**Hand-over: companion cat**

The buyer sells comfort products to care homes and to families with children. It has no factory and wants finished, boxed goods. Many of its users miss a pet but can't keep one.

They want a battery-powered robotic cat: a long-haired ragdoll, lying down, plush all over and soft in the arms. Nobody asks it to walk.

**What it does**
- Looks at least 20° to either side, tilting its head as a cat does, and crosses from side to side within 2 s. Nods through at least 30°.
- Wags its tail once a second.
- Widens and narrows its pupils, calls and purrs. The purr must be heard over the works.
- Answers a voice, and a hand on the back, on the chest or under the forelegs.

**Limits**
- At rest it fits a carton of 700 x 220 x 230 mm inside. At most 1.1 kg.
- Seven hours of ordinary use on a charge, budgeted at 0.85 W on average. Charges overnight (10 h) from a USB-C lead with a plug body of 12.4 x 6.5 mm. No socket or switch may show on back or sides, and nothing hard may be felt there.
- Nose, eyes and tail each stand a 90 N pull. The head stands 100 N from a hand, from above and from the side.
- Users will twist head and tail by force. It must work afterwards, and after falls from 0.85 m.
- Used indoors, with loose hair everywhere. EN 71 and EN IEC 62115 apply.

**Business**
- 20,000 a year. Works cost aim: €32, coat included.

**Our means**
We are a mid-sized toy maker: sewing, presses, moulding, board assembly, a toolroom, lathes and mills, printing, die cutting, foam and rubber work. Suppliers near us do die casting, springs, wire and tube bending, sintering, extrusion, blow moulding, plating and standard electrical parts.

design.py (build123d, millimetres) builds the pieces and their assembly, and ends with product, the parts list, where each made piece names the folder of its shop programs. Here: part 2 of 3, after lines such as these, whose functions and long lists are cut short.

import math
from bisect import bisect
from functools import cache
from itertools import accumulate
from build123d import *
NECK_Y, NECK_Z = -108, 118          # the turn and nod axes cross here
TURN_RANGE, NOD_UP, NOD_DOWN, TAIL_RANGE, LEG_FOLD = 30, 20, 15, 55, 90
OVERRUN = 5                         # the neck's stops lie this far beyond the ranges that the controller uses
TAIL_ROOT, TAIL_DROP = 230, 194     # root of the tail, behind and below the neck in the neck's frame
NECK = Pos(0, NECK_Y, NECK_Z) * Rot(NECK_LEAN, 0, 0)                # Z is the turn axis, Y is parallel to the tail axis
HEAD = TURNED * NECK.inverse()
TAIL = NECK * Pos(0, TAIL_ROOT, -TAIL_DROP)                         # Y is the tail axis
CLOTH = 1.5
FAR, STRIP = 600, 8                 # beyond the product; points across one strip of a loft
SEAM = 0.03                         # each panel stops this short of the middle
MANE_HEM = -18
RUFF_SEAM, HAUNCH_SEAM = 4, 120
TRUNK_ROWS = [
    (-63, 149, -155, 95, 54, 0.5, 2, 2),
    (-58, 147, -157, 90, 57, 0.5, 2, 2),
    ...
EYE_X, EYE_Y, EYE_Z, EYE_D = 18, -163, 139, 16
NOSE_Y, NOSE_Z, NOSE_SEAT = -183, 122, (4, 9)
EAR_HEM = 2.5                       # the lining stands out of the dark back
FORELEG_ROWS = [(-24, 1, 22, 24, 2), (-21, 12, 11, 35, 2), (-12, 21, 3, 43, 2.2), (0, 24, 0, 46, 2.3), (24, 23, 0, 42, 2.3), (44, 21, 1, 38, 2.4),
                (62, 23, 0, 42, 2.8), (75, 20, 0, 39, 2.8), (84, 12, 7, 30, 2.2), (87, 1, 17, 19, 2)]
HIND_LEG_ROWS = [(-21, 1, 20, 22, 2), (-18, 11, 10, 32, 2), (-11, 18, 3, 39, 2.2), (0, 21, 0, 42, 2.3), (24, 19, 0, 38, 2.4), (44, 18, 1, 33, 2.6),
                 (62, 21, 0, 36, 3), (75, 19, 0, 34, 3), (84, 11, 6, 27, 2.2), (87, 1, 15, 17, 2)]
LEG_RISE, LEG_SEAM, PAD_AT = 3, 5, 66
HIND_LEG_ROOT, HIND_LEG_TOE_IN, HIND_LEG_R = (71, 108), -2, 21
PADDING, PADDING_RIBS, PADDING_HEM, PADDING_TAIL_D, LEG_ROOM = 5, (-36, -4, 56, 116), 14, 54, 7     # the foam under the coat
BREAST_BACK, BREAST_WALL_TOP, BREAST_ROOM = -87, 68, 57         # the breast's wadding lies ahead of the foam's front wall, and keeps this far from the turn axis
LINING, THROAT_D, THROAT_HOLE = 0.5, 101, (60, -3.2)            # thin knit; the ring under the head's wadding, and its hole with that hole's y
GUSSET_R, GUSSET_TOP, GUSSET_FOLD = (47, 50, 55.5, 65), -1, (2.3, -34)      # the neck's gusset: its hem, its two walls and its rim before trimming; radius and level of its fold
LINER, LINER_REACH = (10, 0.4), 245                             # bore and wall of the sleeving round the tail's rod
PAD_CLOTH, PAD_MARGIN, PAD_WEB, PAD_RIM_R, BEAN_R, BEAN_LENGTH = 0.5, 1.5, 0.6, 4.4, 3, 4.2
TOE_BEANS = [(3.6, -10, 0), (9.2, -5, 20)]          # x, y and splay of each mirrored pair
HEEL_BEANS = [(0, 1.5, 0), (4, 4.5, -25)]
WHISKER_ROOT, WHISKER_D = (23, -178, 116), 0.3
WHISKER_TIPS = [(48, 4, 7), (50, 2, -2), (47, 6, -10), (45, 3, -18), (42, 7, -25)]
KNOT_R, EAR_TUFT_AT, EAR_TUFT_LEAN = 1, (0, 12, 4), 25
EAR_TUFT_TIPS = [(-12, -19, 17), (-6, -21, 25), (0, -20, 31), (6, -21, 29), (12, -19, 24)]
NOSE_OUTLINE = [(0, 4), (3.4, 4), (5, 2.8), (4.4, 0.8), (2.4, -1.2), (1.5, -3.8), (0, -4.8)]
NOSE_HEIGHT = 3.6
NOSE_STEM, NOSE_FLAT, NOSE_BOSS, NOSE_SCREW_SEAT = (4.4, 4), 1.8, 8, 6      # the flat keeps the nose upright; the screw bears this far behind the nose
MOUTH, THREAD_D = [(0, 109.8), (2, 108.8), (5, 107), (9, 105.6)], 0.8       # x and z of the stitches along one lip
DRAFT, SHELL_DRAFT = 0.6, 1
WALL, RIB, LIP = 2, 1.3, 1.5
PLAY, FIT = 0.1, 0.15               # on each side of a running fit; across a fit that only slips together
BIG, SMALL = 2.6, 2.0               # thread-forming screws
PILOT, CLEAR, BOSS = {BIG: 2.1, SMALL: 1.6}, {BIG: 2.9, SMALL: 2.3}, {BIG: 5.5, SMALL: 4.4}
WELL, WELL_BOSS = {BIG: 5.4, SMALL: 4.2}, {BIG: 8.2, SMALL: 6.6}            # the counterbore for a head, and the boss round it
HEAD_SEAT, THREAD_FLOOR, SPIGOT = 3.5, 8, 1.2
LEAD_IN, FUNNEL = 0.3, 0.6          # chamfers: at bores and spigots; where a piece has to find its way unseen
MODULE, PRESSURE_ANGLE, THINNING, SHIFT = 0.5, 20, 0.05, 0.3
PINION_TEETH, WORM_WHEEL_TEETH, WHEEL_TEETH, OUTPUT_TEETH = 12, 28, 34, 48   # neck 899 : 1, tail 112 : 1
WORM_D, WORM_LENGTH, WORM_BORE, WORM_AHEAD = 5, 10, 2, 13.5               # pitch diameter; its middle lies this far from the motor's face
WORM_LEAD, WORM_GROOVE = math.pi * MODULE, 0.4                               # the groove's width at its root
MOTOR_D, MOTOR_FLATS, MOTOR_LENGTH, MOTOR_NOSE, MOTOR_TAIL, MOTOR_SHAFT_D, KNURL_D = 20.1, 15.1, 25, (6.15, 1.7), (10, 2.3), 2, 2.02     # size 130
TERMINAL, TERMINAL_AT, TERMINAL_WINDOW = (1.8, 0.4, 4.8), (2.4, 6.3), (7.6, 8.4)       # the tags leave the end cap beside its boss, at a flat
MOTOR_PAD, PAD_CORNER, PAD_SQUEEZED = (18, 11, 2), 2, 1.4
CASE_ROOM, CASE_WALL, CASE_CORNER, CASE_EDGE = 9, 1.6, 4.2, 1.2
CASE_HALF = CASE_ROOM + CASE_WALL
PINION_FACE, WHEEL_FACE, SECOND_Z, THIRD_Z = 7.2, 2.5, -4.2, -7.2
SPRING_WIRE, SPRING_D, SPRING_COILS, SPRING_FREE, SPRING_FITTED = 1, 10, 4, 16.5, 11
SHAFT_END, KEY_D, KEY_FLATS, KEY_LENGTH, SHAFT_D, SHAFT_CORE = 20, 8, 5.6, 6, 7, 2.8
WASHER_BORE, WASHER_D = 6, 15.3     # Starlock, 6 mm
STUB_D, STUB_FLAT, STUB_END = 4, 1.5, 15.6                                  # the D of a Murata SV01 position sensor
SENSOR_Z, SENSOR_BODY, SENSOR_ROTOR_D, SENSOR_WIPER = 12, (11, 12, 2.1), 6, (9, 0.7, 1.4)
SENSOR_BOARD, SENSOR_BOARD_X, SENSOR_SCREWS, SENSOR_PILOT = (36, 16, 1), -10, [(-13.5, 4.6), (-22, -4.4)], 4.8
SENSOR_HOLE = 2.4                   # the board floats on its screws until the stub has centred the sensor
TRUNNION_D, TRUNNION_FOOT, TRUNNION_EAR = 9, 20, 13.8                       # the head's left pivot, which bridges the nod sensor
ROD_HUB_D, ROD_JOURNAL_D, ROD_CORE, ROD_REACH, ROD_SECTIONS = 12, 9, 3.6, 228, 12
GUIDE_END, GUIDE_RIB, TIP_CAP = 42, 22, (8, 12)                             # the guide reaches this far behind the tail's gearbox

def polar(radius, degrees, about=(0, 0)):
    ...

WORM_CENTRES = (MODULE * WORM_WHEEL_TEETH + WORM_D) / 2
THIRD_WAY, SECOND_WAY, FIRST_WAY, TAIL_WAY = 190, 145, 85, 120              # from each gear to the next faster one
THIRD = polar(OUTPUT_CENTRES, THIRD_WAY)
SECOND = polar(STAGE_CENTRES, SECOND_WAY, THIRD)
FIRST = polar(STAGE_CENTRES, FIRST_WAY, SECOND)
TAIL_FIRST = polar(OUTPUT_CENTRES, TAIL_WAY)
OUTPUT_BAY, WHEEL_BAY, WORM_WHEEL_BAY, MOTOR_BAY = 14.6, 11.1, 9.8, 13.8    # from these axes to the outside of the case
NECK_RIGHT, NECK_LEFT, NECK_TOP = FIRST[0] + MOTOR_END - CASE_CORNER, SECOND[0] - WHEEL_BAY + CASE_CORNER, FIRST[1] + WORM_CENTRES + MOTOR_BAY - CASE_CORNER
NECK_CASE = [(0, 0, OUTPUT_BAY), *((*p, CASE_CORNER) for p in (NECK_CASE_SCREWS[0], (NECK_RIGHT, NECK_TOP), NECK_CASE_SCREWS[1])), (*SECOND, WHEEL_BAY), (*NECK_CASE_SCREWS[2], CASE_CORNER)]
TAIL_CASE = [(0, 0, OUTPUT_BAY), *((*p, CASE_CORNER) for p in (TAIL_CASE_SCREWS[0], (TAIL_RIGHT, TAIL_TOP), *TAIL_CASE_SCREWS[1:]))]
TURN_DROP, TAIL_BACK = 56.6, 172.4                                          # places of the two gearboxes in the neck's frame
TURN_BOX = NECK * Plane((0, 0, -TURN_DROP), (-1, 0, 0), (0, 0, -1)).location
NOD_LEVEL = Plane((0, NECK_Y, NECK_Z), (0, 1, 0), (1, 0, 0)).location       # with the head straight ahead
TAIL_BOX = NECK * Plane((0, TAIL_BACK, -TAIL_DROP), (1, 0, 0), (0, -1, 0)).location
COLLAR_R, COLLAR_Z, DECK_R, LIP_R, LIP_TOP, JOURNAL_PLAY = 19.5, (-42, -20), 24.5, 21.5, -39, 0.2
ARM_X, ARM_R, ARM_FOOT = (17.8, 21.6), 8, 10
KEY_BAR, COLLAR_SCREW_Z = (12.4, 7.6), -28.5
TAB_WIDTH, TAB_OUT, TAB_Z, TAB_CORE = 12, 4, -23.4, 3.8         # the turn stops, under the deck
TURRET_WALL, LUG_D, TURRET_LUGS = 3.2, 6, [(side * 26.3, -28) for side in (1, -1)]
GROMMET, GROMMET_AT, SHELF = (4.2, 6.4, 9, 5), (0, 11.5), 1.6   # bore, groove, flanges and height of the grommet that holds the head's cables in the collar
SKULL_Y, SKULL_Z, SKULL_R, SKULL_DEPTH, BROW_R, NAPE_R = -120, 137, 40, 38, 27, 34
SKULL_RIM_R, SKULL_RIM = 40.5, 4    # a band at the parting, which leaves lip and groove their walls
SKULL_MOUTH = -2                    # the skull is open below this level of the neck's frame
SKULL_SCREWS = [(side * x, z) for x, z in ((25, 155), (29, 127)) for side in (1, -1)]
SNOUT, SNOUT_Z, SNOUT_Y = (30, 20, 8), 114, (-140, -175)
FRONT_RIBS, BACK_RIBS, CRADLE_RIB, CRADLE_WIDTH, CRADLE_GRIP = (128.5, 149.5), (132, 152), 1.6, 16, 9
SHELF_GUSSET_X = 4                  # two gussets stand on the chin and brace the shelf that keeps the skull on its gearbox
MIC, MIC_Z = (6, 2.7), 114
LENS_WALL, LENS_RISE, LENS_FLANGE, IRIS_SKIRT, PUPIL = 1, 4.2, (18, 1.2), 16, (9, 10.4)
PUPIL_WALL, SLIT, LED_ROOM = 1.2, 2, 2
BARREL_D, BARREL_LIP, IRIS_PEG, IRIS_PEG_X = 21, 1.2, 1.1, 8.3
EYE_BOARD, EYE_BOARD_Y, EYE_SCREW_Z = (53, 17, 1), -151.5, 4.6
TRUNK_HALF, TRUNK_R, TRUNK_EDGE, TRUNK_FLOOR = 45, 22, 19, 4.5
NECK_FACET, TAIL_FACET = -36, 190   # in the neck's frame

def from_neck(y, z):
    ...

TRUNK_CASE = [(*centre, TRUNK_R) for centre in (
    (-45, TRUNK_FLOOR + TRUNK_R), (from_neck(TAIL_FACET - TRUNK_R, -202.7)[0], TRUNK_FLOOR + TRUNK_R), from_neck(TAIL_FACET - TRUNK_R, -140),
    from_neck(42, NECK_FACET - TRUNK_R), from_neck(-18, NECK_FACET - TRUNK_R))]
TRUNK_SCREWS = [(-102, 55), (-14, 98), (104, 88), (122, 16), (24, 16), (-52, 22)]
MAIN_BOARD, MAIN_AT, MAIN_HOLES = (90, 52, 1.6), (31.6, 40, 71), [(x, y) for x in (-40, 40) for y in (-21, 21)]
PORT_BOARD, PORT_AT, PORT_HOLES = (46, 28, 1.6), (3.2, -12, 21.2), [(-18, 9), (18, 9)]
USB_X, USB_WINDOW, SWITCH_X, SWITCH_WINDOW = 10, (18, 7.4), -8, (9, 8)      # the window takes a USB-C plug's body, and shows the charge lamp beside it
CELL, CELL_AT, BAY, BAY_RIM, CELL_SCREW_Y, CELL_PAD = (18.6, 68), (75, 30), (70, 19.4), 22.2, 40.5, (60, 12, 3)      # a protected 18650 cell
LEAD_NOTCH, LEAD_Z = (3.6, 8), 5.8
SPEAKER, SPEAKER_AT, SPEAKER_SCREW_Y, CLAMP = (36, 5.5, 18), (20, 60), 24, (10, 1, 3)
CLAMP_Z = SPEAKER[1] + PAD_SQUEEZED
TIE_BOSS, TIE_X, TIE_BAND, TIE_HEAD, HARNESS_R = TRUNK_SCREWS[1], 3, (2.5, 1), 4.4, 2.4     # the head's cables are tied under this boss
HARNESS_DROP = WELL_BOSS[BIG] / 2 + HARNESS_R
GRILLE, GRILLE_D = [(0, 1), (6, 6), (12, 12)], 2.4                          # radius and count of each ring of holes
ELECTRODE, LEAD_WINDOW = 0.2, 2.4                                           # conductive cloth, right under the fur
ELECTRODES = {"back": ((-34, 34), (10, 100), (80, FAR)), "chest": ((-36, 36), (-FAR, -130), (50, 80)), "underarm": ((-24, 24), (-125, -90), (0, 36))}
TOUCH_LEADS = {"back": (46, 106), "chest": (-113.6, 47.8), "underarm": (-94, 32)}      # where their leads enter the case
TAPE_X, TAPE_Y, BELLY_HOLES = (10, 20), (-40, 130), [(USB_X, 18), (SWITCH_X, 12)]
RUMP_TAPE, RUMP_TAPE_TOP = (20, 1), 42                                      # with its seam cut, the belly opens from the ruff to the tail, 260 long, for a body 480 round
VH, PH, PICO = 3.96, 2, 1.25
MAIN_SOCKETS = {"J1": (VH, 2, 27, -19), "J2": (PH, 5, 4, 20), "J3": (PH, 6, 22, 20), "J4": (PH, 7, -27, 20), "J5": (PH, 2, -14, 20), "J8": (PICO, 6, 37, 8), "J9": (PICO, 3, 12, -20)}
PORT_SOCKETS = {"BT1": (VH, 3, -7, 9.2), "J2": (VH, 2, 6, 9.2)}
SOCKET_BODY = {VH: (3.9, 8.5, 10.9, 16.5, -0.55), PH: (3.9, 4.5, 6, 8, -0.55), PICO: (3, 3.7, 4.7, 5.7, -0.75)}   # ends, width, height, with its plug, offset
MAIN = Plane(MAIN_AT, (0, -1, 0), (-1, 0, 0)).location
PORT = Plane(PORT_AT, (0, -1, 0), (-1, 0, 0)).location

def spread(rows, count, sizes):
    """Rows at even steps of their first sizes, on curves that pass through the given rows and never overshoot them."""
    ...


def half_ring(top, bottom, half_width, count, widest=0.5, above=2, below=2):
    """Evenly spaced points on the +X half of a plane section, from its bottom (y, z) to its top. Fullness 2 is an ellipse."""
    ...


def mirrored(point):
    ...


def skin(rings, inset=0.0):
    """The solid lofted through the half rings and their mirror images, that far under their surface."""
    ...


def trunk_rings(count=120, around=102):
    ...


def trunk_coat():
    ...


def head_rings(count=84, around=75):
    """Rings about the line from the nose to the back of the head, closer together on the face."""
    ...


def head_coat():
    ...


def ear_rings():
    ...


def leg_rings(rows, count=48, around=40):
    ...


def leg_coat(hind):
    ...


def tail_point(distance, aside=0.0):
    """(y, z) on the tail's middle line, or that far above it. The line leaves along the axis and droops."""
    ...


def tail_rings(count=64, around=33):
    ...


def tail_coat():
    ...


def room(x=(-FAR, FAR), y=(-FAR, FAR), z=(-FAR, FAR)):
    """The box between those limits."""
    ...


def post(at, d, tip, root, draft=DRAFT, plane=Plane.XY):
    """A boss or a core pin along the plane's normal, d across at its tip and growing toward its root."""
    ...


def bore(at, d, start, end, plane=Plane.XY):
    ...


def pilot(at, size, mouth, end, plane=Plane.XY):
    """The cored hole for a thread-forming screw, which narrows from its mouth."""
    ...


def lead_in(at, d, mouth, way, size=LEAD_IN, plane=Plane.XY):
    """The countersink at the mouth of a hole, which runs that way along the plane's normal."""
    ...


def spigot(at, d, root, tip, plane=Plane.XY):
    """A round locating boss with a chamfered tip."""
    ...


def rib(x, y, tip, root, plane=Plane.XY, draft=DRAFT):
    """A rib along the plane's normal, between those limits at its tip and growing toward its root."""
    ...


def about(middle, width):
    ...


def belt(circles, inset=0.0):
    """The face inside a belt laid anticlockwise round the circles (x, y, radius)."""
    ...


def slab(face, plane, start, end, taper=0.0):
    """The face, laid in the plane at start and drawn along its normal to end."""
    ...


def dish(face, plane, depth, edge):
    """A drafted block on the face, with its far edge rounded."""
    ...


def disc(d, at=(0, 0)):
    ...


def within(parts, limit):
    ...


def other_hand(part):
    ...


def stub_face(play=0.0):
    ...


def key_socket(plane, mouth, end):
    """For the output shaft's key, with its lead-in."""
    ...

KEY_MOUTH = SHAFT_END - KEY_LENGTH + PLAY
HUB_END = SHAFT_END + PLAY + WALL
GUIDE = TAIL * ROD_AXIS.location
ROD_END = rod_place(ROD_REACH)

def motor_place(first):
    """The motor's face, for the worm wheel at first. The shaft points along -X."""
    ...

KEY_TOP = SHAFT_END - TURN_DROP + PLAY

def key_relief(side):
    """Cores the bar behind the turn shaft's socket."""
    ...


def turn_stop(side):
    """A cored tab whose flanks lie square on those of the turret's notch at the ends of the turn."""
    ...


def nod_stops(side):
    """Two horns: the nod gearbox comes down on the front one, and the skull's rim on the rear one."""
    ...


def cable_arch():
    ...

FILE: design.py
def neck_half(side):
    """Half of the hollow collar, with its thrust deck and stops, the socket for the turn shaft, the grommet's shelf, and one arm of the yoke. Deck and lip taper for their draft."""
    inner, (bottom, deck), across = COLLAR_R - WALL, COLLAR_Z, Plane.YZ
    with BuildPart() as half:
        with BuildSketch(Plane.XZ):
            Polygon((inner, bottom), (LIP_R, bottom + 2 * PLAY), (LIP_R, LIP_TOP - PLAY), (COLLAR_R, LIP_TOP), (COLLAR_R, deck), (DECK_R, deck + 2 * PLAY), (DECK_R, deck + WALL - 3 * PLAY), (inner, deck + WALL), align=None)
        revolve(axis=Axis.Z)
        add(room(x=(0, side * FAR)), mode=Mode.INTERSECT)
        add(within([rib(about(0, KEY_BAR[0]), (bottom + 0.2, bottom + KEY_BAR[1]), 0, side * COLLAR_R, across), post((0, COLLAR_SCREW_Z), WELL_BOSS[BIG], 0, side * COLLAR_R, plane=across),
                    rib((0, COLLAR_R), about(COLLAR_SCREW_Z, SHELF), 0, side * COLLAR_R, across)], bore((0, 0), 2 * COLLAR_R - WALL, bottom, deck)))
        with BuildSketch(across.offset(side * ARM_X[0])):
            Circle(ARM_R)
            Polygon((-ARM_FOOT, deck + 1), (ARM_FOOT, deck + 1), (ARM_R, 0), (-ARM_R, 0), align=None)
        extrude(amount=side * (ARM_X[1] - ARM_X[0]))
        add(rib(about(0, 2 * ARM_FOOT), (deck + 1, deck + WALL + PLAY), side * ARM_FOOT, side * (ARM_X[0] + 1), across) - bore((0, 0), 2 * inner, bottom, 0))
        add([*turn_stop(side), *nod_stops(side)])
        if side > 0:
            add([bore((0, 0), TRUNNION_D + 2 * PLAY, *ARM_X, across), lead_in((0, 0), TRUNNION_D + 2 * PLAY, ARM_X[0], 1, plane=across)], mode=Mode.SUBTRACT)
        else:
            add(post((0, 0), KEY_D + 2 * WALL, -KEY_MOUTH, -ARM_X[0], plane=across))
            add(key_socket(across, -KEY_MOUTH, -SHAFT_END - PLAY), mode=Mode.SUBTRACT)
        add([*key_socket(Plane.XY, bottom + 0.1, KEY_TOP), key_relief(side), cable_arch(), bore(GROMMET_AT, GROMMET[1] - 2 * PLAY, *about(COLLAR_SCREW_Z, 2 * SHELF))], mode=Mode.SUBTRACT)
        screw = (0, COLLAR_SCREW_Z)
        if side > 0:
            add(spigot(screw, WELL[BIG] - 3 * PLAY - FIT, 0, -SPIGOT, across))
            add([pilot(screw, BIG, -SPIGOT, THREAD_FLOOR, across), post(screw, WELL[BIG], THREAD_FLOOR, DECK_R, plane=across)], mode=Mode.SUBTRACT)
        else:
            add([bore(screw, WELL[BIG] - 3 * PLAY, 0, -SPIGOT - PLAY, across), bore(screw, CLEAR[BIG], 0, -HEAD_SEAT, across), post(screw, WELL[BIG], -HEAD_SEAT, -DECK_R, plane=across)], mode=Mode.SUBTRACT)
    return half.part


def make_left_neck_half():
    return neck_half(1)


def make_right_neck_half():
    return neck_half(-1)


# ---------------------------------------------------------------- skull and eyes
FACE = Plane.XZ                     # its normal points forward, so a level in it is -y


@cache
def skull_body(inset, side):
    """The front (1) or the back (-1) of the skull, solid, that far under its outside."""
    return dish(disc(2 * (SKULL_R - inset), (0, SKULL_Z)), FACE.offset(-SKULL_Y), side * (SKULL_DEPTH - inset), (BROW_R if side > 0 else NAPE_R) - inset)


@cache
def snout_body(inset):
    with BuildSketch() as outline:
        with Locations((0, SNOUT_Z)):
            RectangleRounded(SNOUT[0] - 2 * inset, SNOUT[1] - 2 * inset, SNOUT[2] - inset)
    return dish(outline.face(), FACE.offset(-SNOUT_Y[0]), SNOUT_Y[0] - SNOUT_Y[1] - inset, 5 - inset)


def skull_rim(side):
    return post((0, SKULL_Z), 2 * SKULL_RIM_R, side * SKULL_RIM - SKULL_Y, -SKULL_Y, plane=FACE)


def below_skull(gap=0.0):
    return room(z=(-FAR, SKULL_MOUTH - gap)).moved(NECK)


def gearbox_room(outline, place):
    return slab(belt(outline, -PLAY), Plane(place), -CASE_HALF - PLAY, CASE_HALF + PLAY)


def skull_cradle(levels, tip, side):
    """The ribs that hold the nod gearbox."""
    root = -SKULL_Y + side * SKULL_DEPTH
    ribs = [rib(about(0, 2 * CRADLE_WIDTH), about(z, CRADLE_RIB), tip, root, FACE) for z in levels] + [rib(about(0, RIB), (levels[1], FAR), tip, root, FACE)]
    if side > 0:
        shelf = SNOUT_Z - SNOUT[1] / 2 + WALL / 2 + 2 * PLAY
        ribs.append(rib(about(0, CRADLE_WIDTH), about(shelf, RIB), tip, root, FACE))
        ribs += [rib(about(hand * SHELF_GUSSET_X, RIB), (0, shelf), tip, root, FACE) for hand in (1, -1)]
    mouths = [rib(about(0, 2 * (CASE_HALF + PLAY)), about(z, 4), tip + side * CRADLE_GRIP / 2, tip, FACE, 3) for z in levels]
    return within([part - gearbox_room(NECK_CASE, NOD_LEVEL) - mouths for part in ribs], skull_body(WALL / 2, side))


EYE_CENTRES = [(side * EYE_X, EYE_Z) for side in (1, -1)]
EYE_SCREWS = [(0, EYE_Z + side * EYE_SCREW_Z) for side in (1, -1)]
BARREL_FRONT = -EYE_Y - CLOTH
NOSE_AT, NOSE_BACK = (0, NOSE_Z), -NOSE_Y - CLOTH


def stem_face(play=0.0):
    """The section of the nose's stem, with its flat below."""
    with BuildSketch() as stem:
        Circle(NOSE_STEM[0] / 2 + play)
        with Locations((0, -NOSE_FLAT - play - NOSE_STEM[0] / 2)):
            Rectangle(NOSE_STEM[0], NOSE_STEM[0], mode=Mode.SUBTRACT)
    return stem.face()


def nose_well(grown=0.0):
    """The way for the nose's screw, from inside the skull."""
    return post(NOSE_AT, WELL[SMALL] + 2 * grown, -NOSE_Y - NOSE_SCREW_SEAT + grown, -SKULL_Y + SKULL_DEPTH - 2 * WALL, plane=FACE)


def make_skull_front():
    parting, wall, mic_floor = -SKULL_Y, -SKULL_Y + SKULL_DEPTH, -SNOUT_Y[1] - WALL
    with BuildPart() as skull:
        add([skull_body(0, 1), skull_rim(1), snout_body(0), post(NOSE_AT, NOSE_BOSS, NOSE_BACK, wall - 2 * WALL, plane=FACE), *(post(at, BARREL_D, BARREL_FRONT, wall - 12, plane=FACE) for at in EYE_CENTRES)])
        add([skull_body(WALL, 1), snout_body(WALL)], mode=Mode.SUBTRACT)
        add(slab(disc(SKULL_RIM_R + SKULL_R - WALL - PLAY, (0, SKULL_Z)) - disc(2 * (SKULL_R - WALL), (0, SKULL_Z)), FACE, parting, parting - LIP).solid())
        add(within([post(at, WELL_BOSS[BIG], parting, wall, plane=FACE) for at in SKULL_SCREWS] + [post(at, BOSS[SMALL], -EYE_BOARD_Y, wall, plane=FACE) for at in EYE_SCREWS]
                   + [post(at, BARREL_D + 0.6, -EYE_BOARD_Y, wall, SHELL_DRAFT, FACE) for at in EYE_CENTRES], skull_body(WALL / 2, 1)))
        add(skull_cradle(FRONT_RIBS, -(NECK_Y + NECK_LEFT - CASE_CORNER + CRADLE_GRIP), 1))
        add(post((0, MIC_Z), MIC[0] + 2 * RIB, mic_floor - MIC[1], mic_floor, plane=FACE))
        add([nose_well(), bore(NOSE_AT, CLEAR[SMALL], mic_floor, NOSE_BACK, FACE), lead_in(NOSE_AT, NOSE_STEM[0] + FIT, NOSE_BACK, -1, plane=FACE),
             slab(Pos(*NOSE_AT) * stem_face(FIT / 2), FACE, NOSE_BACK, -NOSE_Y - NOSE_STEM[1])], mode=Mode.SUBTRACT)
        add([cut for at in EYE_CENTRES for cut in (post(at, LENS_FLANGE[0] + 3 * PLAY, BARREL_FRONT - BARREL_LIP, -EYE_BOARD_Y, SHELL_DRAFT, FACE), bore(at, EYE_D + 2 * PLAY, -EYE_BOARD_Y, -EYE_Y, FACE))], mode=Mode.SUBTRACT)
        add([cut for at in SKULL_SCREWS for cut in (pilot(at, BIG, parting, parting + THREAD_FLOOR, FACE), post(at, WELL[BIG], parting + THREAD_FLOOR, wall, plane=FACE))], mode=Mode.SUBTRACT)
        add([pilot(at, SMALL, -EYE_BOARD_Y, wall - 1.4, FACE) for at in EYE_SCREWS], mode=Mode.SUBTRACT)
        add([bore((0, MIC_Z), MIC[0] + FIT, mic_floor - MIC[1], mic_floor, FACE), bore((0, MIC_Z), 2, mic_floor, FAR, FACE), below_skull()], mode=Mode.SUBTRACT)
    return skull.part


def make_skull_back():
    parting, wall = -SKULL_Y, -SKULL_Y - SKULL_DEPTH
    with BuildPart() as skull:
        add([skull_body(0, -1), skull_rim(-1)])
        add([skull_body(WALL, -1), bore((0, SKULL_Z), SKULL_RIM_R + SKULL_R - WALL + PLAY, parting, parting - LIP - 2 * PLAY, FACE)], mode=Mode.SUBTRACT)
        add(within([post(at, WELL_BOSS[BIG], parting, wall, plane=FACE) for at in SKULL_SCREWS], skull_body(WALL / 2, -1)))
        add(skull_cradle(BACK_RIBS, -(NECK_Y + NECK_RIGHT + CASE_CORNER - CRADLE_GRIP), -1))
        add([cut for at in SKULL_SCREWS for cut in (bore(at, CLEAR[BIG], parting, parting - HEAD_SEAT, FACE), post(at, WELL[BIG], parting - HEAD_SEAT, wall, plane=FACE))], mode=Mode.SUBTRACT)
        add(below_skull(), mode=Mode.SUBTRACT)
    return skull.part


# The eye's pieces stand on the eye board, at z = 0
FLANGE_TOP = BARREL_FRONT - BARREL_LIP + EYE_BOARD_Y
FLANGE_SEAT = FLANGE_TOP - LENS_FLANGE[1]


@cache
def eyeball(inset):
    """The lens's dome and the barrel under it, solid, that far under its outside."""
    edge = EYE_BOARD_Y - EYE_Y + 0.3
    ball = ((EYE_D / 2) ** 2 + LENS_RISE ** 2) / (2 * LENS_RISE)
    with BuildPart() as eye:
        with Locations((0, 0, edge + LENS_RISE - ball)):
            Sphere(ball - inset)
        add(room(z=(edge - inset - 1, FAR)), mode=Mode.INTERSECT)
        add(bore((0, 0), EYE_D, 0, edge - inset - 1))
        add(post((0, 0), EYE_D - 2 * inset - 0.3, edge + LENS_RISE, 0), mode=Mode.INTERSECT)
    return eye.part.solid()


def pupil_post(inset):
    with BuildPart() as tube:
        for z, less in ((0, 0), (20, 0.35)):
            with BuildSketch(Plane.XY.offset(z)):
                Ellipse(PUPIL[0] / 2 - inset - less, PUPIL[1] / 2 - inset - less)
        loft()
    return tube.part.solid()


def make_eye_lens():
    with BuildPart() as lens:
        add([eyeball(0), bore((0, 0), LENS_FLANGE[0], FLANGE_SEAT, FLANGE_TOP)])
        add([eyeball(LENS_WALL), room(z=(-FAR, FLANGE_SEAT))], mode=Mode.SUBTRACT)
    return lens.part


def make_iris():
    """A blue diffuser over the outer LEDs, shut in between lens and board. Its peg in the board keeps the pupil upright."""
    with BuildPart() as iris:
        add([eyeball(LENS_WALL + FIT / 2), post((0, 0), LENS_FLANGE[0] - 3 * PLAY, FLANGE_SEAT, 0)])
        add([post((0, 0), IRIS_SKIRT - 0.6, FLANGE_SEAT - 1.2, 0), pupil_post(-FIT / 2)], mode=Mode.SUBTRACT)
        add(bore((-IRIS_PEG_X, 0), IRIS_PEG, 0, -EYE_BOARD[2]))
    return iris.part


def make_pupil():
    """A smoked cap over the middle LED. Lit, it turns blue like the iris, but for the deep rib that stays dark as a slit."""
    with BuildPart() as pupil:
        add(pupil_post(0))
        add(eyeball(LENS_WALL + FIT / 2), mode=Mode.INTERSECT)
        add((pupil_post(PUPIL_WALL) & eyeball(LENS_WALL + PUPIL_WALL + 2 * PLAY)) - rib(about(0, SLIT), about(0, EYE_D), LED_ROOM, EYE_D), mode=Mode.SUBTRACT)
    return pupil.part


def make_nose():
    """Its back clamps the cloth on the skull's boss at z = 0, drawn by a screw from inside; Y is up."""
    outline = NOSE_OUTLINE + [(-x, y) for x, y in NOSE_OUTLINE[-2:0:-1]]
    with BuildPart() as nose:
        for share, size in ((0, 1), (0.45, 0.95), (0.8, 0.78), (1, 0.48)):
            with BuildSketch(Plane.XY.offset(share * NOSE_HEIGHT)):
                with BuildLine():
                    Spline(*((x * size, 1 + (y - 1) * size) for x, y in outline), periodic=True)
                make_face()
        loft()
        add([post((side * 2.5, 0.5), 1.3, NOSE_HEIGHT / 2 - 0.4, NOSE_HEIGHT, 8) for side in (1, -1)], mode=Mode.SUBTRACT)
        add(slab(stem_face(), Plane.XY, 0, -NOSE_STEM[1], DRAFT))
        chamfer(nose.edges().group_by(Axis.Z)[0], LEAD_IN)
        add(pilot((0, 0), SMALL, -NOSE_STEM[1], 1), mode=Mode.SUBTRACT)
    return nose.part


# ---------------------------------------------------------------- trunk case
SIDE = Plane.YZ                     # (y, z) lie in it, and its normal is +X


@cache
def trunk_body(inset, side):
    """The left (1) or right (-1) half of the trunk case, solid, that far under its outside."""
    return dish(belt(TRUNK_CASE, inset), SIDE, side * (TRUNK_HALF - inset), TRUNK_EDGE - inset)


def trunk_cradle(outline, place, levels, horn, grip, side, leads=()):
    """The ribs that hold one side of a gearbox: at those levels across it, with horns so wide and flared at their tips, and one along it, with a gap for the motor's leads."""
    box = Plane(place)
    across, hand = Plane(box.origin, box.y_dir, box.x_dir), side * round(box.x_dir.X)       # the gearbox's y and z, with its x as the normal
    tip = hand * (max(hand * x + r for x, _, r in outline) - grip)
    ribs = [rib(about(y, RIB), about(0, 2 * (CASE_HALF + horn)), tip, hand * TRUNK_HALF, across) for y in levels]
    ribs.append(rib((-OUTPUT_BAY - 3, max(y + r for _, y, r in outline) + 4), about(7.5, RIB), tip, hand * TRUNK_HALF, across))
    for y in leads:
        ribs[-1] -= rib(about(y, TERMINAL_WINDOW[0]), about(0, 2 * CASE_HALF), hand * (TRUNK_HALF + 1), 0, across)
    mouths = [rib(about(y, 4), about(0, 2 * CASE_HALF), tip + hand * 3, tip, across, 20) for y in levels]
    return within([*(part - mouths - gearbox_room(outline, place) for part in ribs[:-1]), ribs[-1] - gearbox_room(outline, place)], trunk_body(WALL / 2, side))


def on_board(place, at):
    return tuple((place * Pos(*at)).position)[1:]


def turret(grown=0.0):
    return bore((0, 0), 2 * (COLLAR_R + JOURNAL_PLAY + TURRET_WALL + grown), NECK_FACET - WALL - 1, COLLAR_Z[1] - PLAY / 2, Plane(NECK))


def turret_lugs(side):
    """The flanges and bosses by which two screws draw the turret's halves together."""
    flanges = [rib((math.copysign(COLLAR_R, y), y + math.copysign(LUG_D / 2 - 1, y)), (NECK_FACET - 2 * WALL, z + LUG_D / 3), side * WALL, 0, SIDE) for y, z in TURRET_LUGS]
    bosses = [post(at, LUG_D, THREAD_FLOOR + RIB if side > 0 else -HEAD_SEAT, 0, plane=SIDE) for at in TURRET_LUGS]
    webs = [rib((math.copysign(COLLAR_R, y), y), about(z, WALL), THREAD_FLOOR, 0, SIDE) for y, z in TURRET_LUGS if side > 0]
    return [solid.moved(NECK) for solid in flanges + bosses + webs]


def tail_guide(wall, past=0.0):
    """The long boss in which the tail's rod turns, wider round its hub; with no wall, its bore."""
    start, axis = TAIL_FACET - TAIL_BACK - WALL - 1, Plane(GUIDE)
    return bore((0, 0), ROD_HUB_D + 2 * (JOURNAL_PLAY + wall), start, HUB_END + PLAY + wall, axis) + bore((0, 0), ROD_JOURNAL_D + 2 * (JOURNAL_PLAY + wall), start, GUIDE_END + past, axis)


def guide_rib(side):
    """Braces half of the guide on the rump."""
    root, foot = TAIL_FACET - TAIL_ROOT - 1, ROD_JOURNAL_D / 2 + 1
    corners = [(side * foot, root), (side * GUIDE_RIB, root), (side * foot, TAIL_BACK - TAIL_ROOT + GUIDE_END - 1)]
    web = slab(Face(Wire.make_polygon(corners[::side])), Plane.XY, -WALL, WALL)
    return (web & rib((-FAR, FAR), about(0, CRADLE_RIB), side * GUIDE_RIB, 0, SIDE)).moved(TAIL)


def neck_bore(top=FAR):
    return bore((0, 0), 2 * (COLLAR_R + JOURNAL_PLAY), NECK_FACET - 2 * WALL, top, Plane(NECK))


def trunk_openings():
    """The neck's journal with the notches for its stops, the tail's guide, the windows for plug and switch, and the notches for the electrodes' leads."""
    swing = math.radians(TURN_RANGE + OVERRUN)
    stops = [rib(about(0, 2 * COLLAR_R * math.sin(swing) + TAB_WIDTH * math.cos(swing) - 2 * PLAY), (TAB_Z - 4 * PLAY, COLLAR_Z[1] + 1), side * DECK_R, 0, SIDE).moved(NECK) for side in (1, -1)]
    windows = [room(about(0, size[1]), about(PORT_AT[1] - x, size[0]), (0, TRUNK_FLOOR + 2 * WALL)) for x, size in ((USB_X, USB_WINDOW), (SWITCH_X, SWITCH_WINDOW))]
    notches = [bore(at, 3 * WALL, -LEAD_WINDOW / 2 - 0.5, LEAD_WINDOW / 2, SIDE) for at in TOUCH_LEADS.values()]
    return [neck_bore(), *stops, tail_guide(0, 1), lead_in((0, 0), ROD_JOURNAL_D + 2 * JOURNAL_PLAY, GUIDE_END, -1, FUNNEL, Plane(GUIDE)), *windows, *notches]


def trunk_half(side):
    with BuildPart() as half:
        add([trunk_body(0, side), *within([turret(), tail_guide(WALL)], room(x=(0, side * FAR))), *turret_lugs(side), guide_rib(side)])
        add(trunk_body(WALL, side), mode=Mode.SUBTRACT)
        if side > 0:
            add(slab(belt(TRUNK_CASE, (WALL + PLAY) / 2) - belt(TRUNK_CASE, WALL), SIDE, 0, -LIP))
        else:
            add(slab(belt(TRUNK_CASE, (WALL - PLAY) / 2), SIDE, 0, -LIP - 2 * PLAY), mode=Mode.SUBTRACT)
        add(trunk_openings(), mode=Mode.SUBTRACT)
        add(within([post(at, WELL_BOSS[BIG], 0, side * TRUNK_HALF, plane=SIDE) for at in TRUNK_SCREWS], trunk_body(WALL / 2, side)))
        add(trunk_cradle(NECK_CASE, TURN_BOX, (13, 33) if side > 0 else (13,), 3.2, CRADLE_GRIP, side))
        add(trunk_cradle(TAIL_CASE, TAIL_BOX, (8, 31.5), 5.6, CRADLE_GRIP - 2, side, [TAIL_FIRST[1] + WORM_CENTRES] if side > 0 else ()))
    return half.part


PORT_SCREWS = [on_board(PORT, at) for at in PORT_HOLES]
MAIN_SCREWS = [on_board(MAIN, at) for at in MAIN_HOLES]
CELL_SCREWS = [(CELL_AT[0] + end * CELL_SCREW_Y, CELL_AT[1]) for end in (1, -1)]
SPEAKER_SCREWS = [(SPEAKER_AT[0] + end * SPEAKER_SCREW_Y, SPEAKER_AT[1]) for end in (1, -1)]
TURRET_SCREWS = [from_neck(*at) for at in TURRET_LUGS]
INSIDE = TRUNK_HALF - WALL


def make_left_trunk_half():
    """Carries the boards and the cell's bay, and takes the screws' threads."""
    bay = about(CELL_AT[0], BAY[0]), about(CELL_AT[1], BAY[1])
    with BuildPart() as half:
        add(trunk_half(1))
        walls = rib(about(CELL_AT[0], BAY[0] + 2 * RIB), about(CELL_AT[1], BAY[1] + 2 * RIB), BAY_RIM, TRUNK_HALF, SIDE) - rib((bay[0][0] + 0.2, bay[0][1] - 0.2), (bay[1][0] + 0.2, bay[1][1] - 0.2), TRUNK_HALF + 1, BAY_RIM - 1, SIDE)
        add(within([walls, *(post(at, WELL_BOSS[BIG], PORT_AT[0], TRUNK_HALF, plane=SIDE) for at in PORT_SCREWS), *(post(at, BOSS[BIG], MAIN_AT[0], TRUNK_HALF, plane=SIDE) for at in MAIN_SCREWS),
                    *(post(at, BOSS[BIG], BAY_RIM, TRUNK_HALF, plane=SIDE) for at in CELL_SCREWS)], trunk_body(WALL / 2, 1)))
        for spots, tip in ((TRUNK_SCREWS, 0), (PORT_SCREWS, PORT_AT[0])):
            add([cut for at in spots for cut in (pilot(at, BIG, tip, tip + THREAD_FLOOR, SIDE), post(at, WELL[BIG], tip + THREAD_FLOOR, TRUNK_HALF, plane=SIDE))], mode=Mode.SUBTRACT)
        add([pilot(at, BIG, MAIN_AT[0], INSIDE, SIDE) for at in MAIN_SCREWS] + [pilot(at, BIG, BAY_RIM, INSIDE, SIDE) for at in CELL_SCREWS], mode=Mode.SUBTRACT)
        add([pilot(at, BIG, 0, THREAD_FLOOR, SIDE) for at in TURRET_SCREWS], mode=Mode.SUBTRACT)
        add(rib(about(bay[0][0], 4), about(CELL_AT[1] + LEAD_Z, LEAD_NOTCH[0]), BAY_RIM + LEAD_NOTCH[1], BAY_RIM, SIDE), mode=Mode.SUBTRACT)
    return half.part


def make_right_trunk_half():
    """Carries the speaker, and takes the screws' heads."""
    with BuildPart() as half:
        add(trunk_half(-1))
        add([post(SPEAKER_AT, SPEAKER[0] + 2 * RIB, 2.5 - INSIDE, -INSIDE, plane=SIDE), *(post(at, BOSS[SMALL], CLAMP_Z - INSIDE, -INSIDE, plane=SIDE) for at in SPEAKER_SCREWS)])
        add([post(SPEAKER_AT, SPEAKER[0] + 2 * PLAY, -INSIDE, 3 - INSIDE, plane=SIDE), *(pilot(at, SMALL, CLAMP_Z - INSIDE, -INSIDE, SIDE) for at in SPEAKER_SCREWS)], mode=Mode.SUBTRACT)
        add([bore(polar(r, 360 * k / count, SPEAKER_AT), GRILLE_D, -INSIDE, -TRUNK_HALF, SIDE) for r, count in GRILLE for k in range(count)], mode=Mode.SUBTRACT)
        add([cut for at in TRUNK_SCREWS for cut in (bore(at, CLEAR[BIG], 0, -HEAD_SEAT, SIDE), post(at, WELL[BIG], -HEAD_SEAT, -TRUNK_HALF, plane=SIDE))], mode=Mode.SUBTRACT)
        add([bore(at, CLEAR[BIG], 0, -HEAD_SEAT, SIDE) for at in TURRET_SCREWS], mode=Mode.SUBTRACT)
    return half.part


def make_cell_cover():
    """Lies on the bay's rim at z = 0, with its lip down in the bay."""
    with BuildPart() as cover:
        with BuildSketch():
            RectangleRounded(BAY[0] + 2 * RIB, BAY[1] + 2 * RIB, 1)
            SlotCenterToCenter(2 * CELL_SCREW_Y, WELL_BOSS[BIG])
            with Locations((CELL_SCREW_Y, 0), (-CELL_SCREW_Y, 0)):
                Circle(CLEAR[BIG] / 2, mode=Mode.SUBTRACT)
        extrude(amount=WALL)
        with BuildSketch():
            RectangleRounded(BAY[0] - 0.4, BAY[1] - 0.4, 2)
            RectangleRounded(BAY[0] - 0.4 - 2 * RIB, BAY[1] - 0.4 - 2 * RIB, 1, mode=Mode.SUBTRACT)
        extrude(amount=-LIP)
    return cover.part


def make_cell_pad():
    with BuildPart() as pad:
        with BuildSketch():
            RectangleRounded(*CELL_PAD[:2], PAD_CORNER)
        extrude(amount=CELL_PAD[2])
    return pad.part


def make_speaker_clamp():
    with BuildPart() as clamp:
        with BuildSketch():
            RectangleRounded(2 * SPEAKER_SCREW_Y + CLAMP[0], CLAMP[0], CLAMP[2])
            with Locations((SPEAKER_SCREW_Y, 0), (-SPEAKER_SCREW_Y, 0)):
                Circle(CLEAR[SMALL] / 2, mode=Mode.SUBTRACT)
        extrude(amount=CLAMP[1])
    return clamp.part


# ---------------------------------------------------------------- boards
BOARD_HOLE, BOARD_CORNER, VH_HOLE = {BIG: 2.7, SMALL: 2.2}, 2, 1.7
# Each board: size, holes, corner radius, and the x of its middle
MAIN_BLANK = MAIN_BOARD, [(at, BOARD_HOLE[BIG]) for at in MAIN_HOLES], BOARD_CORNER, 0
PORT_BLANK = PORT_BOARD, [(at, BOARD_HOLE[BIG]) for at in PORT_HOLES], BOARD_CORNER, 0
SENSOR_BLANK = SENSOR_BOARD, [((0, 0), STUB_D + 1), *((at, SENSOR_HOLE) for at in SENSOR_SCREWS)], BOARD_CORNER, SENSOR_BOARD_X
EYE_BLANK = EYE_BOARD, [hole for side in (1, -1) for hole in (((0, side * EYE_SCREW_Z), BOARD_HOLE[SMALL]), ((side * (EYE_X - IRIS_PEG_X), 0), IRIS_PEG + 2 * PLAY))], EYE_BOARD[1] / 2 - 0.5, 0


def pin_place(socket, pin):
    pitch, ways, x, y = socket
    return x + (pin - (ways + 1) / 2) * pitch, y


def bare_board(size, holes, corner, middle, sockets=()):
    """With the holes for its screws and for the thick pins of its supply sockets."""
    holes = holes + [(pin_place(socket, pin + 1), VH_HOLE) for socket in sockets if socket[0] == VH for pin in range(socket[1])]
    with BuildPart() as board:
        with BuildSketch():
            with Locations((middle, 0)):
                RectangleRounded(*size[:2], corner)
            for at, d in holes:
                with Locations(at):
                    Circle(d / 2, mode=Mode.SUBTRACT)
        extrude(amount=size[2])
    return board.part


def make_main_board():
    return bare_board(*MAIN_BLANK, MAIN_SOCKETS.values())


def make_port_board():
    return bare_board(*PORT_BLANK, PORT_SOCKETS.values())


def make_sensor_board():
    return bare_board(*SENSOR_BLANK)


def make_eye_board():
    return bare_board(*EYE_BLANK)


# ---------------------------------------------------------------- bought parts
def make_screw(d, length):
    """A pan-head thread-forming screw with a cross recess."""
    head, high = 1.9 * d, 0.83 * d
    with BuildPart() as screw:
        with BuildSketch(Plane.XZ):
            Polygon((0, -length), (0.1 * d, -length), (d / 2, 0.8 * d - length), (d / 2, 0), (head / 2, 0), (head / 2, 0.55 * high), (0.34 * head, high), (0, high), align=None)
        revolve(axis=Axis.Z)
        with Locations((0, 0, high)):
            Box(d, 0.2 * d, high, mode=Mode.SUBTRACT)
            Box(0.2 * d, d, high, mode=Mode.SUBTRACT)
    return screw.part


def make_pin(d, length):
    with BuildPart() as pin:
        add(bore((0, 0), d, 0, length))
        chamfer(pin.edges().filter_by(GeomType.CIRCLE), d / 10)
    return pin.part


def make_push_on_washer():
    with BuildPart() as washer:
        add(bore((0, 0), WASHER_D, 0, 1.2))
        add([bore((0, 0), WASHER_D - 0.6, 0.3, 1.2), bore((0, 0), WASHER_BORE - 0.04, 0, 1)], mode=Mode.SUBTRACT)
    return washer.part


def make_grommet():
    hole, groove, flange, height = GROMMET
    with BuildPart() as grommet:
        Cylinder(flange / 2, height)
        Cylinder(hole / 2, height, mode=Mode.SUBTRACT)
        fillet(grommet.edges().filter_by(GeomType.CIRCLE), 0.7)
        add(bore((0, 0), flange + 1, *about(0, SHELF + PLAY)) - bore((0, 0), groove, -height, height), mode=Mode.SUBTRACT)
    return grommet.part


def make_clutch_spring():
    with BuildPart() as spring:
        with BuildSketch():
            Circle(SPRING_D / 2)
            Circle(SPRING_D / 2 - SPRING_WIRE, mode=Mode.SUBTRACT)
        extrude(amount=SPRING_FITTED)
    return spring.part


def make_motor():
    with BuildPart() as can:
        with BuildSketch():
            Circle(MOTOR_D / 2)
            Rectangle(MOTOR_D + 1, MOTOR_FLATS, mode=Mode.INTERSECT)
        extrude(amount=-MOTOR_LENGTH)
        end = -MOTOR_LENGTH - MOTOR_TAIL[1]
        add([bore((0, 0), MOTOR_NOSE[0], 0, MOTOR_NOSE[1]), bore((0, 0), MOTOR_TAIL[0], -MOTOR_LENGTH, end)])
        add([room(about(side * TERMINAL_AT[0], TERMINAL[0]), about(-TERMINAL_AT[1], TERMINAL[1]), (-MOTOR_LENGTH, -MOTOR_LENGTH - TERMINAL[2])) for side in (1, -1)])
        add(room(about(0, 2 * TERMINAL_AT[0]), (-TERMINAL_AT[1], -TERMINAL_AT[1] - 1.6), (end, end - 1.6)))       # the PTC and the capacitor, outside the case
        add(bore((0, 0), MOTOR_SHAFT_D + PLAY / 2, -MOTOR_LENGTH - PLAY, MOTOR_NOSE[1]), mode=Mode.SUBTRACT)
    return can.part

def make_motor_shaft():
    with BuildPart() as shaft:
        add([bore((0, 0), MOTOR_SHAFT_D, -MOTOR_LENGTH, WORM_AHEAD), bore((0, 0), KNURL_D, *about(WORM_AHEAD, WORM_LENGTH))])
    return shaft.part


def make_sensor():
    with BuildPart() as sensor:
        with BuildSketch():
            RectangleRounded(*SENSOR_BODY[:2], 1.5)
            Circle(SENSOR_ROTOR_D / 2 + PLAY / 2, mode=Mode.SUBTRACT)
        extrude(amount=SENSOR_BODY[2])
        add(bore((0, 0), SENSOR_WIPER[0] + PLAY, SENSOR_WIPER[1] - PLAY / 2, SENSOR_WIPER[2] + PLAY / 2), mode=Mode.SUBTRACT)
    return sensor.part


def make_sensor_rotor():
    with BuildPart() as rotor:
        add([bore((0, 0), SENSOR_ROTOR_D, PLAY, SENSOR_BODY[2]), bore((0, 0), *SENSOR_WIPER)])
        extrude(stub_face(0.02), SENSOR_BODY[2], mode=Mode.SUBTRACT)
    return rotor.part


def make_socket(pitch, ways):
    """A keyed socket with its plug in it, about the middle of its row of pins."""
    ends, width, height, top, offset = SOCKET_BODY[pitch]
    length = pitch * (ways - 1) + ends
    with BuildPart() as socket:
        add([room(about(0, length), about(offset, width), (0, height)), room(about(0, length - 0.8), about(offset / 2, width - 1.2), (height, top))])
        add(room(about(0, pitch), (offset - width / 2 + 0.8, -width), (height / 2, height)), mode=Mode.SUBTRACT)
    return socket.part


def make_cell():
    with BuildPart() as cell:
        Cylinder(CELL[0] / 2, CELL[1])
        fillet(cell.edges().filter_by(GeomType.CIRCLE), 0.6)
    return cell.part


def make_speaker():
    d, depth, magnet = SPEAKER
    with BuildPart() as speaker:
        with BuildSketch(Plane.XZ):
            Polygon((0, 1.6), (magnet / 2, 1.6), (d / 2 - 2, 0.6), (d / 2 - 2, 0), (d / 2, 0), (d / 2, 2.4), (magnet / 2, 3.4), (magnet / 2, depth), (0, depth), align=None)
        revolve(axis=Axis.Z)
    return speaker.part


def make_microphone():
    with BuildPart() as capsule:
        add(bore((0, 0), MIC[0], 0, -MIC[1]))
    return capsule.part


@cache
def trunk_outside():
    return trunk_body(0, 1).fuse(trunk_body(0, -1))


def make_cable_tie():
    """Drawn tight round a boss along Z and the cables under it, with its tail cut off."""
    width, thickness = TIE_BAND
    boss = WELL_BOSS[BIG] / 2 + TIE_X * math.tan(math.radians(DRAFT))
    held = [(0, 0, boss), (0, -HARNESS_DROP, HARNESS_R)]
    with BuildPart() as tie:
        add(slab(belt(held, -thickness), Plane.XY, *about(0, width)))
        add(room((boss + PLAY, boss + TIE_HEAD), about(0, TIE_HEAD), about(0, TIE_HEAD)))
        add(slab(belt(held), Plane.XY, *about(0, TIE_HEAD)), mode=Mode.SUBTRACT)
    return tie.part


def make_belly_tape():
    with BuildPart() as tape:
        add(room(about(0, TAPE_X[1] - TAPE_X[0]), TAPE_Y, (CLOTH, TRUNK_FLOOR + 0.25)))
    return tape.part


# ---------------------------------------------------------------- coat and filling
@cache
def trunk_skin(inset):
    """The trunk, in the neck's frame."""
    return skin(trunk_coat(), inset).moved(NECK.inverse())


@cache
def head_skin(inset):
    """The head, looking straight ahead, in the neck's frame."""
    return skin(head_coat(), inset).moved(NECK.inverse())


@cache
def leg_skin(hind, inset):
    return skin(leg_coat(hind), inset)


@cache
def tail_skin(inset):
    return skin(tail_coat(), inset)


@cache
def ear_skin(inset):
    return skin(ear_rings(), inset)


def panel(outside, inside, holes=(), **seams):
    """The cloth between two skins, as far as its seams."""
    with BuildPart() as cloth:
        add(outside)
        add(room(**seams), mode=Mode.INTERSECT)
        add(inside, mode=Mode.SUBTRACT)
        if holes:
            add(holes, mode=Mode.SUBTRACT)
    return cloth.part


def make_chest_ruff():
    return panel(trunk_skin(0), trunk_skin(CLOTH), y=(-FAR, RUFF_SEAM), z=(-FAR, 0))


def belly_holes(grown=0.0):
    """For the plug and the switch, in the neck's frame."""
    return [bore((0, PORT_AT[1] - x), d + 2 * grown, -1, TRUNK_FLOOR).moved(NECK.inverse()) for x, d in BELLY_HOLES]


def belly_slit():
    """The room for the belly's stitches, in the neck's frame: between the edges, below the tail's root, and round the holes."""
    return room(x=about(0, THREAD_D), z=(-FAR, TAIL.position.Z)).moved(NECK.inverse()) + belly_holes(THREAD_D)


@cache
def make_left_flank():
    return panel(trunk_skin(0), trunk_skin(CLOTH), [belly_slit()], x=(SEAM, FAR), y=(RUFF_SEAM, HAUNCH_SEAM), z=(-FAR, 0))


def make_right_flank():
    return other_hand(make_left_flank())


@cache
def make_left_haunch():
    return panel(trunk_skin(0), trunk_skin(CLOTH), [belly_slit()], x=(SEAM, FAR), y=(HAUNCH_SEAM, TAIL_ROOT - SEAM))


def make_right_haunch():
    return other_hand(make_left_haunch())


def make_belly_thread():
    """The stitches that keep a child from opening the belly's tapes; they also bind the holes for plug and switch."""
    return panel(within([belly_slit()], trunk_skin(0)), trunk_skin(CLOTH), belly_holes(), y=(RUFF_SEAM + THREAD_D, TAIL_ROOT - SEAM))


FACE_HOLES = [(at, EYE_D) for at in EYE_CENTRES] + [(NOSE_AT, NOSE_STEM[0] + PLAY)]


def make_face_panel():
    holes = [bore(at, d, -SKULL_Y + SKULL_DEPTH, FAR, FACE).moved(NECK.inverse()) for at, d in FACE_HOLES]
    return panel(head_skin(0), head_skin(CLOTH), holes, y=(-FAR, RUFF_SEAM), z=(MANE_HEM, FAR))


def make_nape_panel():
    return panel(head_skin(0), head_skin(CLOTH), y=(RUFF_SEAM, FAR), z=(MANE_HEM, FAR))


def make_throat_lining():
    """The floor under the head's wadding: glued to the skull's rim and sewn to the fur."""
    with BuildPart() as lining:
        with BuildSketch():
            Circle(THROAT_D / 2)
            with Locations((0, THROAT_HOLE[1])):
                Circle(THROAT_HOLE[0] / 2, mode=Mode.SUBTRACT)
        extrude(amount=LINING)
    return lining.part


def make_neck_gusset():
    """A knit sleeve that closes the neck, from the coat's edge to the head's hem, with a fold of slack for turning and nodding."""
    (hem, inner, outer, rim), (fold, bottom) = GUSSET_R, GUSSET_FOLD
    middle, level = (inner + outer) / 2, bottom + fold
    with BuildPart() as gusset:
        with BuildSketch(Plane.XZ):
            with BuildLine():
                ends = []
                for cloth in (0, LINING):
                    turn = ThreePointArc((middle - fold - cloth, level), (middle, bottom - cloth), (middle + fold + cloth, level))
                    ends.append([Polyline(turn @ 0, (inner - cloth, MANE_HEM - cloth), (hem, MANE_HEM - cloth)) @ 1, Polyline(turn @ 1, (outer + cloth, GUSSET_TOP - cloth), (rim, GUSSET_TOP - cloth)) @ 1])
                for face, back in zip(*ends):
                    Line(face, back)
            make_face()
        revolve(axis=Axis.Z)
        add(plain_trunk(0).moved(NECK.inverse()), mode=Mode.INTERSECT)
    return gusset.part


def make_ear_back():
    return panel(ear_skin(0), ear_skin(CLOTH), y=(EAR_HEM, FAR), z=(0, FAR))


def make_ear_lining():
    return panel(ear_skin(CLOTH), ear_skin(2 * CLOTH), y=(0.3, FAR), z=(0, FAR))


def make_foreleg_top():
    return panel(leg_skin(False, 0), leg_skin(False, CLOTH), z=(LEG_SEAM, FAR))


def make_foreleg_sole():
    return panel(leg_skin(False, 0), leg_skin(False, CLOTH), z=(-FAR, LEG_SEAM))


def make_hind_leg_top():
    return panel(leg_skin(True, 0), leg_skin(True, CLOTH), z=(LEG_SEAM, FAR))


def make_hind_leg_sole():
    return panel(leg_skin(True, 0), leg_skin(True, CLOTH), z=(-FAR, LEG_SEAM))


@cache
def make_left_tail_panel():
    return panel(tail_skin(0), tail_skin(CLOTH), x=(SEAM, FAR), y=(0, FAR))


def make_right_tail_panel():
    return other_hand(make_left_tail_panel())


PAD_RIM = [(side * x, y) for side in (1, -1) for x, y, _ in (*TOE_BEANS, HEEL_BEANS[1])[::side]]


def pad_outline(margin):
    """A belt round the outer pads."""
    return belt([(*at, PAD_RIM_R + margin) for at in PAD_RIM])


def make_pad_backing():
    """The cloth that the pads are moulded on, with a margin to sew it by."""
    with BuildPart() as backing:
        add(slab(pad_outline(PAD_MARGIN), Plane.XY, 0, PAD_CLOTH))
    return backing.part


def make_paw_pad():
    """Four toe pads and a three-lobed heel pad on one web, whose top lies on the cloth at z = 0."""
    beans = sorted({(side * x, y, side * splay) for x, y, splay in TOE_BEANS + HEEL_BEANS for side in (1, -1)})
    with BuildPart() as bean:
        with BuildSketch():
            Ellipse(BEAN_R, BEAN_LENGTH)
            split(bisect_by=Plane.YZ)
        revolve(axis=Axis.Y)
    with BuildPart() as pad:
        add(slab(pad_outline(0), Plane.XY, 0, -PAD_WEB))
        for x, y, splay in beans:
            add(Pos(x, y, PAD_CLOTH - 0.2) * Rot(0, 0, splay) * bean.part)
        add(room(z=(0, FAR)), mode=Mode.SUBTRACT)
    return pad.part


def tuft(tips):
    """Curved filaments, knotted at the root."""
    with BuildPart() as hairs:
        Sphere(KNOT_R)
        for tip in map(Vector, tips):
            path = Edge.make_three_point_arc(tip.normalized() * KNOT_R / 2, tip / 2 + Vector(0, -4, 2 + tip.Z / 20) * (tip.length / 60), tip)
            sweep(Plane(path @ 0, z_dir=path % 0) * disc(WHISKER_D), path)
    return hairs.part


def make_whiskers(side):
    return tuft([(side * x, y, z) for x, y, z in WHISKER_TIPS])


def make_ear_tuft():
    return tuft(EAR_TUFT_TIPS)


def whisker_root(side):
    """The place on the whisker pad where the knot lies."""
    spot = min((p for ring in head_coat() for p in ring), key=lambda p: (p - Vector(WHISKER_ROOT)).length)
    return Pos(side * (spot.X + 0.2), spot.Y - 0.3, spot.Z)


def make_mouth_thread():
    """The stitches that draw in the lips."""
    muzzle = head_skin(0).moved(NECK)
    lip = [muzzle.find_intersection_points(Axis((x, -FAR, z), (0, 1, 0)))[0][0] - Vector(0, THREAD_D / 4, 0) for x, z in MOUTH]
    with BuildPart() as thread:
        path = Edge.make_spline([*map(mirrored, lip[:0:-1]), *lip])
        sweep(Plane(path @ 0, z_dir=path % 0) * disc(THREAD_D), path)
    return thread.part


def stuffed(rings):
    """The room under a coat, without its locks."""
    return skin(rings, CLOTH)


@cache
def plain_trunk(inset):
    """The room under the trunk's coat, with the legs' nests but without the locks."""
    return skin([ring[::3] for ring in trunk_rings()[::2] + trunk_rings()[-1:]], CLOTH + inset)


@cache
def padding_body(inset):
    return skin([half_ring(r[0:2], r[2:4], r[4], 24, *r[5:]) for r in spread(TRUNK_ROWS, 36, 5)], CLOTH + inset)


def padding_openings():
    """For the neck, the chest, the tail, the belly and the hind leg; all widen toward the middle."""
    out, y, r = TRUNK_HALF * 2 + 10, HIND_LEG_ROOT[1], HIND_LEG_R + LEG_ROOM
    ends = [rib((-FAR, FAR), (MANE_HEM - PADDING, FAR), out, -1, SIDE, SHELL_DRAFT).moved(NECK), post(tuple(TAIL.position)[1:], PADDING_TAIL_D, out, -1, SHELL_DRAFT, SIDE),
            rib((-FAR, BREAST_BACK), (-FAR, FAR), out, -1, SIDE, SHELL_DRAFT)]
    leg = slab(belt([(y, -FAR / 10, r), (y, HIND_LEG_R, r), (y - PAD_AT, HIND_LEG_R, r), (y - PAD_AT, -FAR / 10, r)]), SIDE, -1, out, SHELL_DRAFT)
    return [*ends, leg, rib((-FAR, FAR), (-FAR, PADDING_HEM), out, -1, SIDE, SHELL_DRAFT)]


@cache
def make_left_padding():
    """A foam shell under the coat, whose ribs and front wall stand on the trunk case."""
    with BuildPart() as hollow:
        add(padding_body(PADDING))
        add([rib(about(y, PADDING), (-FAR, FAR), -1, FAR / 4, SIDE) for y in PADDING_RIBS], mode=Mode.SUBTRACT)
        add(rib((-FAR, BREAST_BACK + PADDING + 2), (-FAR, BREAST_WALL_TOP), -1, FAR / 4, SIDE), mode=Mode.SUBTRACT)
    with BuildPart() as padding:
        add(padding_body(0))
        add(room(x=(SEAM, FAR)), mode=Mode.INTERSECT)
        for cut in (hollow.part, trunk_outside(), *padding_openings()):
            add(cut, mode=Mode.SUBTRACT)
    return padding.part


def make_right_padding():
    return other_hand(make_left_padding())


def make_chest_filling():
    """Fills the breast between the case and the coat, and leaves the neck's gusset free."""
    with BuildPart() as filling:
        add(plain_trunk(ELECTRODE))
        add(room(y=(-FAR, BREAST_BACK)), mode=Mode.INTERSECT)
        for cut in (trunk_outside(), bore((0, 0), 2 * BREAST_ROOM, NECK_FACET - WALL, FAR / 4, Plane(NECK)), room(z=(-PADDING, FAR)).moved(NECK)):
            add(cut, mode=Mode.SUBTRACT)
    return filling.part


def make_electrode(zone):
    """On the foam of the back, or on the chest's wadding."""
    outside, inside = (padding_body(-ELECTRODE), padding_body(0)) if zone == "back" else (plain_trunk(0), plain_trunk(ELECTRODE))
    return panel(outside, inside, **dict(zip("xyz", ELECTRODES[zone])))


def make_rump_tape():
    return panel(plain_trunk(0), plain_trunk(RUMP_TAPE[1]), x=about(0, RUMP_TAPE[0]), y=(TAPE_Y[1] + 1, FAR), z=(-FAR, RUMP_TAPE_TOP))


def head_filling(side):
    with BuildPart() as filling:
        add(stuffed(head_rings()))
        add(room(y=(SKULL_Y, -side * FAR)), mode=Mode.INTERSECT)
        add([skull_body(0, side), skull_rim(side), below_skull()], mode=Mode.SUBTRACT)
        if side > 0:
            add([snout_body(0), bore(NOSE_AT, NOSE_BOSS + 1, -SNOUT_Y[0], FAR, FACE), *(bore(at, BARREL_D + 3, -SNOUT_Y[0], FAR, FACE) for at in EYE_CENTRES)], mode=Mode.SUBTRACT)
    return filling.part


def make_leg_filling(hind):
    with BuildPart() as filling:
        add(stuffed(leg_rings(HIND_LEG_ROWS if hind else FORELEG_ROWS)))
    return filling.part


def along_tail(d, reach):
    return Solid.sweep(Plane.XZ * disc(d), Wire([Edge.make_three_point_arc(*((0, *tail_point(reach * share)) for share in (0, 0.5, 1)))]))


def make_tail_liner():
    """Slippery sleeving in which the rod turns; its end is caught in the seam of the tail's tip."""
    with BuildPart() as liner:
        add(along_tail(LINER[0] + 2 * LINER[1], LINER_REACH))
        add(along_tail(LINER[0], LINER_REACH + 1), mode=Mode.SUBTRACT)
    return liner.part


def make_tail_filling():
    with BuildPart() as filling:
        add(stuffed(tail_rings()))
        add(room(y=(1, FAR)), mode=Mode.INTERSECT)
        add(room(z=(TIP_CAP[0], FAR), x=about(0, 60), y=about(0, 60)).moved(ROD_END), mode=Mode.SUBTRACT)
        add(along_tail(LINER[0] + 2 * LINER[1], LINER_REACH), mode=Mode.SUBTRACT)
    return filling.part


# ---------------------------------------------------------------- places
def meshed(teeth, turned, way):
    """The angle of the pinion that lies in that direction from a wheel which is turned so far."""
    return way + 180 - (180 - teeth * (way - turned)) / PINION_TEETH


def worm_place(first, turned):
    """The worm on its motor, with its groove on a tooth of the worm wheel."""
    tooth = WORM_LENGTH / 2 + math.radians(turned - 90) * MODULE * WORM_WHEEL_TEETH / 2
    return motor_place(first).location * Pos(0, 0, WORM_AHEAD - WORM_LENGTH / 2) * Rot(0, 0, -360 * tooth / WORM_LEAD % 360)


def train(box, turned):
    """The places of a neck drive's output shaft, third gear, second gear, worm wheel and worm."""
    third = meshed(OUTPUT_TEETH, turned, THIRD_WAY)
    second = meshed(WHEEL_TEETH, third, SECOND_WAY)
    first = meshed(WHEEL_TEETH, second, FIRST_WAY)
    return [box * place for place in (Rot(0, 0, turned), Pos(*THIRD, THIRD_Z) * Rot(0, 0, third), Pos(*SECOND, SECOND_Z) * Rot(0, 0, second), Pos(*FIRST) * Rot(0, 0, first), worm_place(FIRST, first))]


def on_side(x, at):
    """A place at (y, z) whose Z points to the cat's right, as the screws' heads in the trunk do."""
    return Plane((x, *at), (0, -1, 0), (-1, 0, 0)).location


def on_face(y, at, way=-1):
    """A place at (x, z) on the head whose Z points forward (-1) or back (1)."""
    return HEAD * Plane((at[0], y, at[1]), (-way, 0, 0), (0, way, 0)).location


def leg_hinge(name, place, radius):
    return {"name": name, "type": "hinge", "on": "frame", "moves": name, "at": spot(place, 0, 0, radius), "axis": way_of(place, 1, 0, 0), "range": [0, LEG_FOLD], "lifted": True}
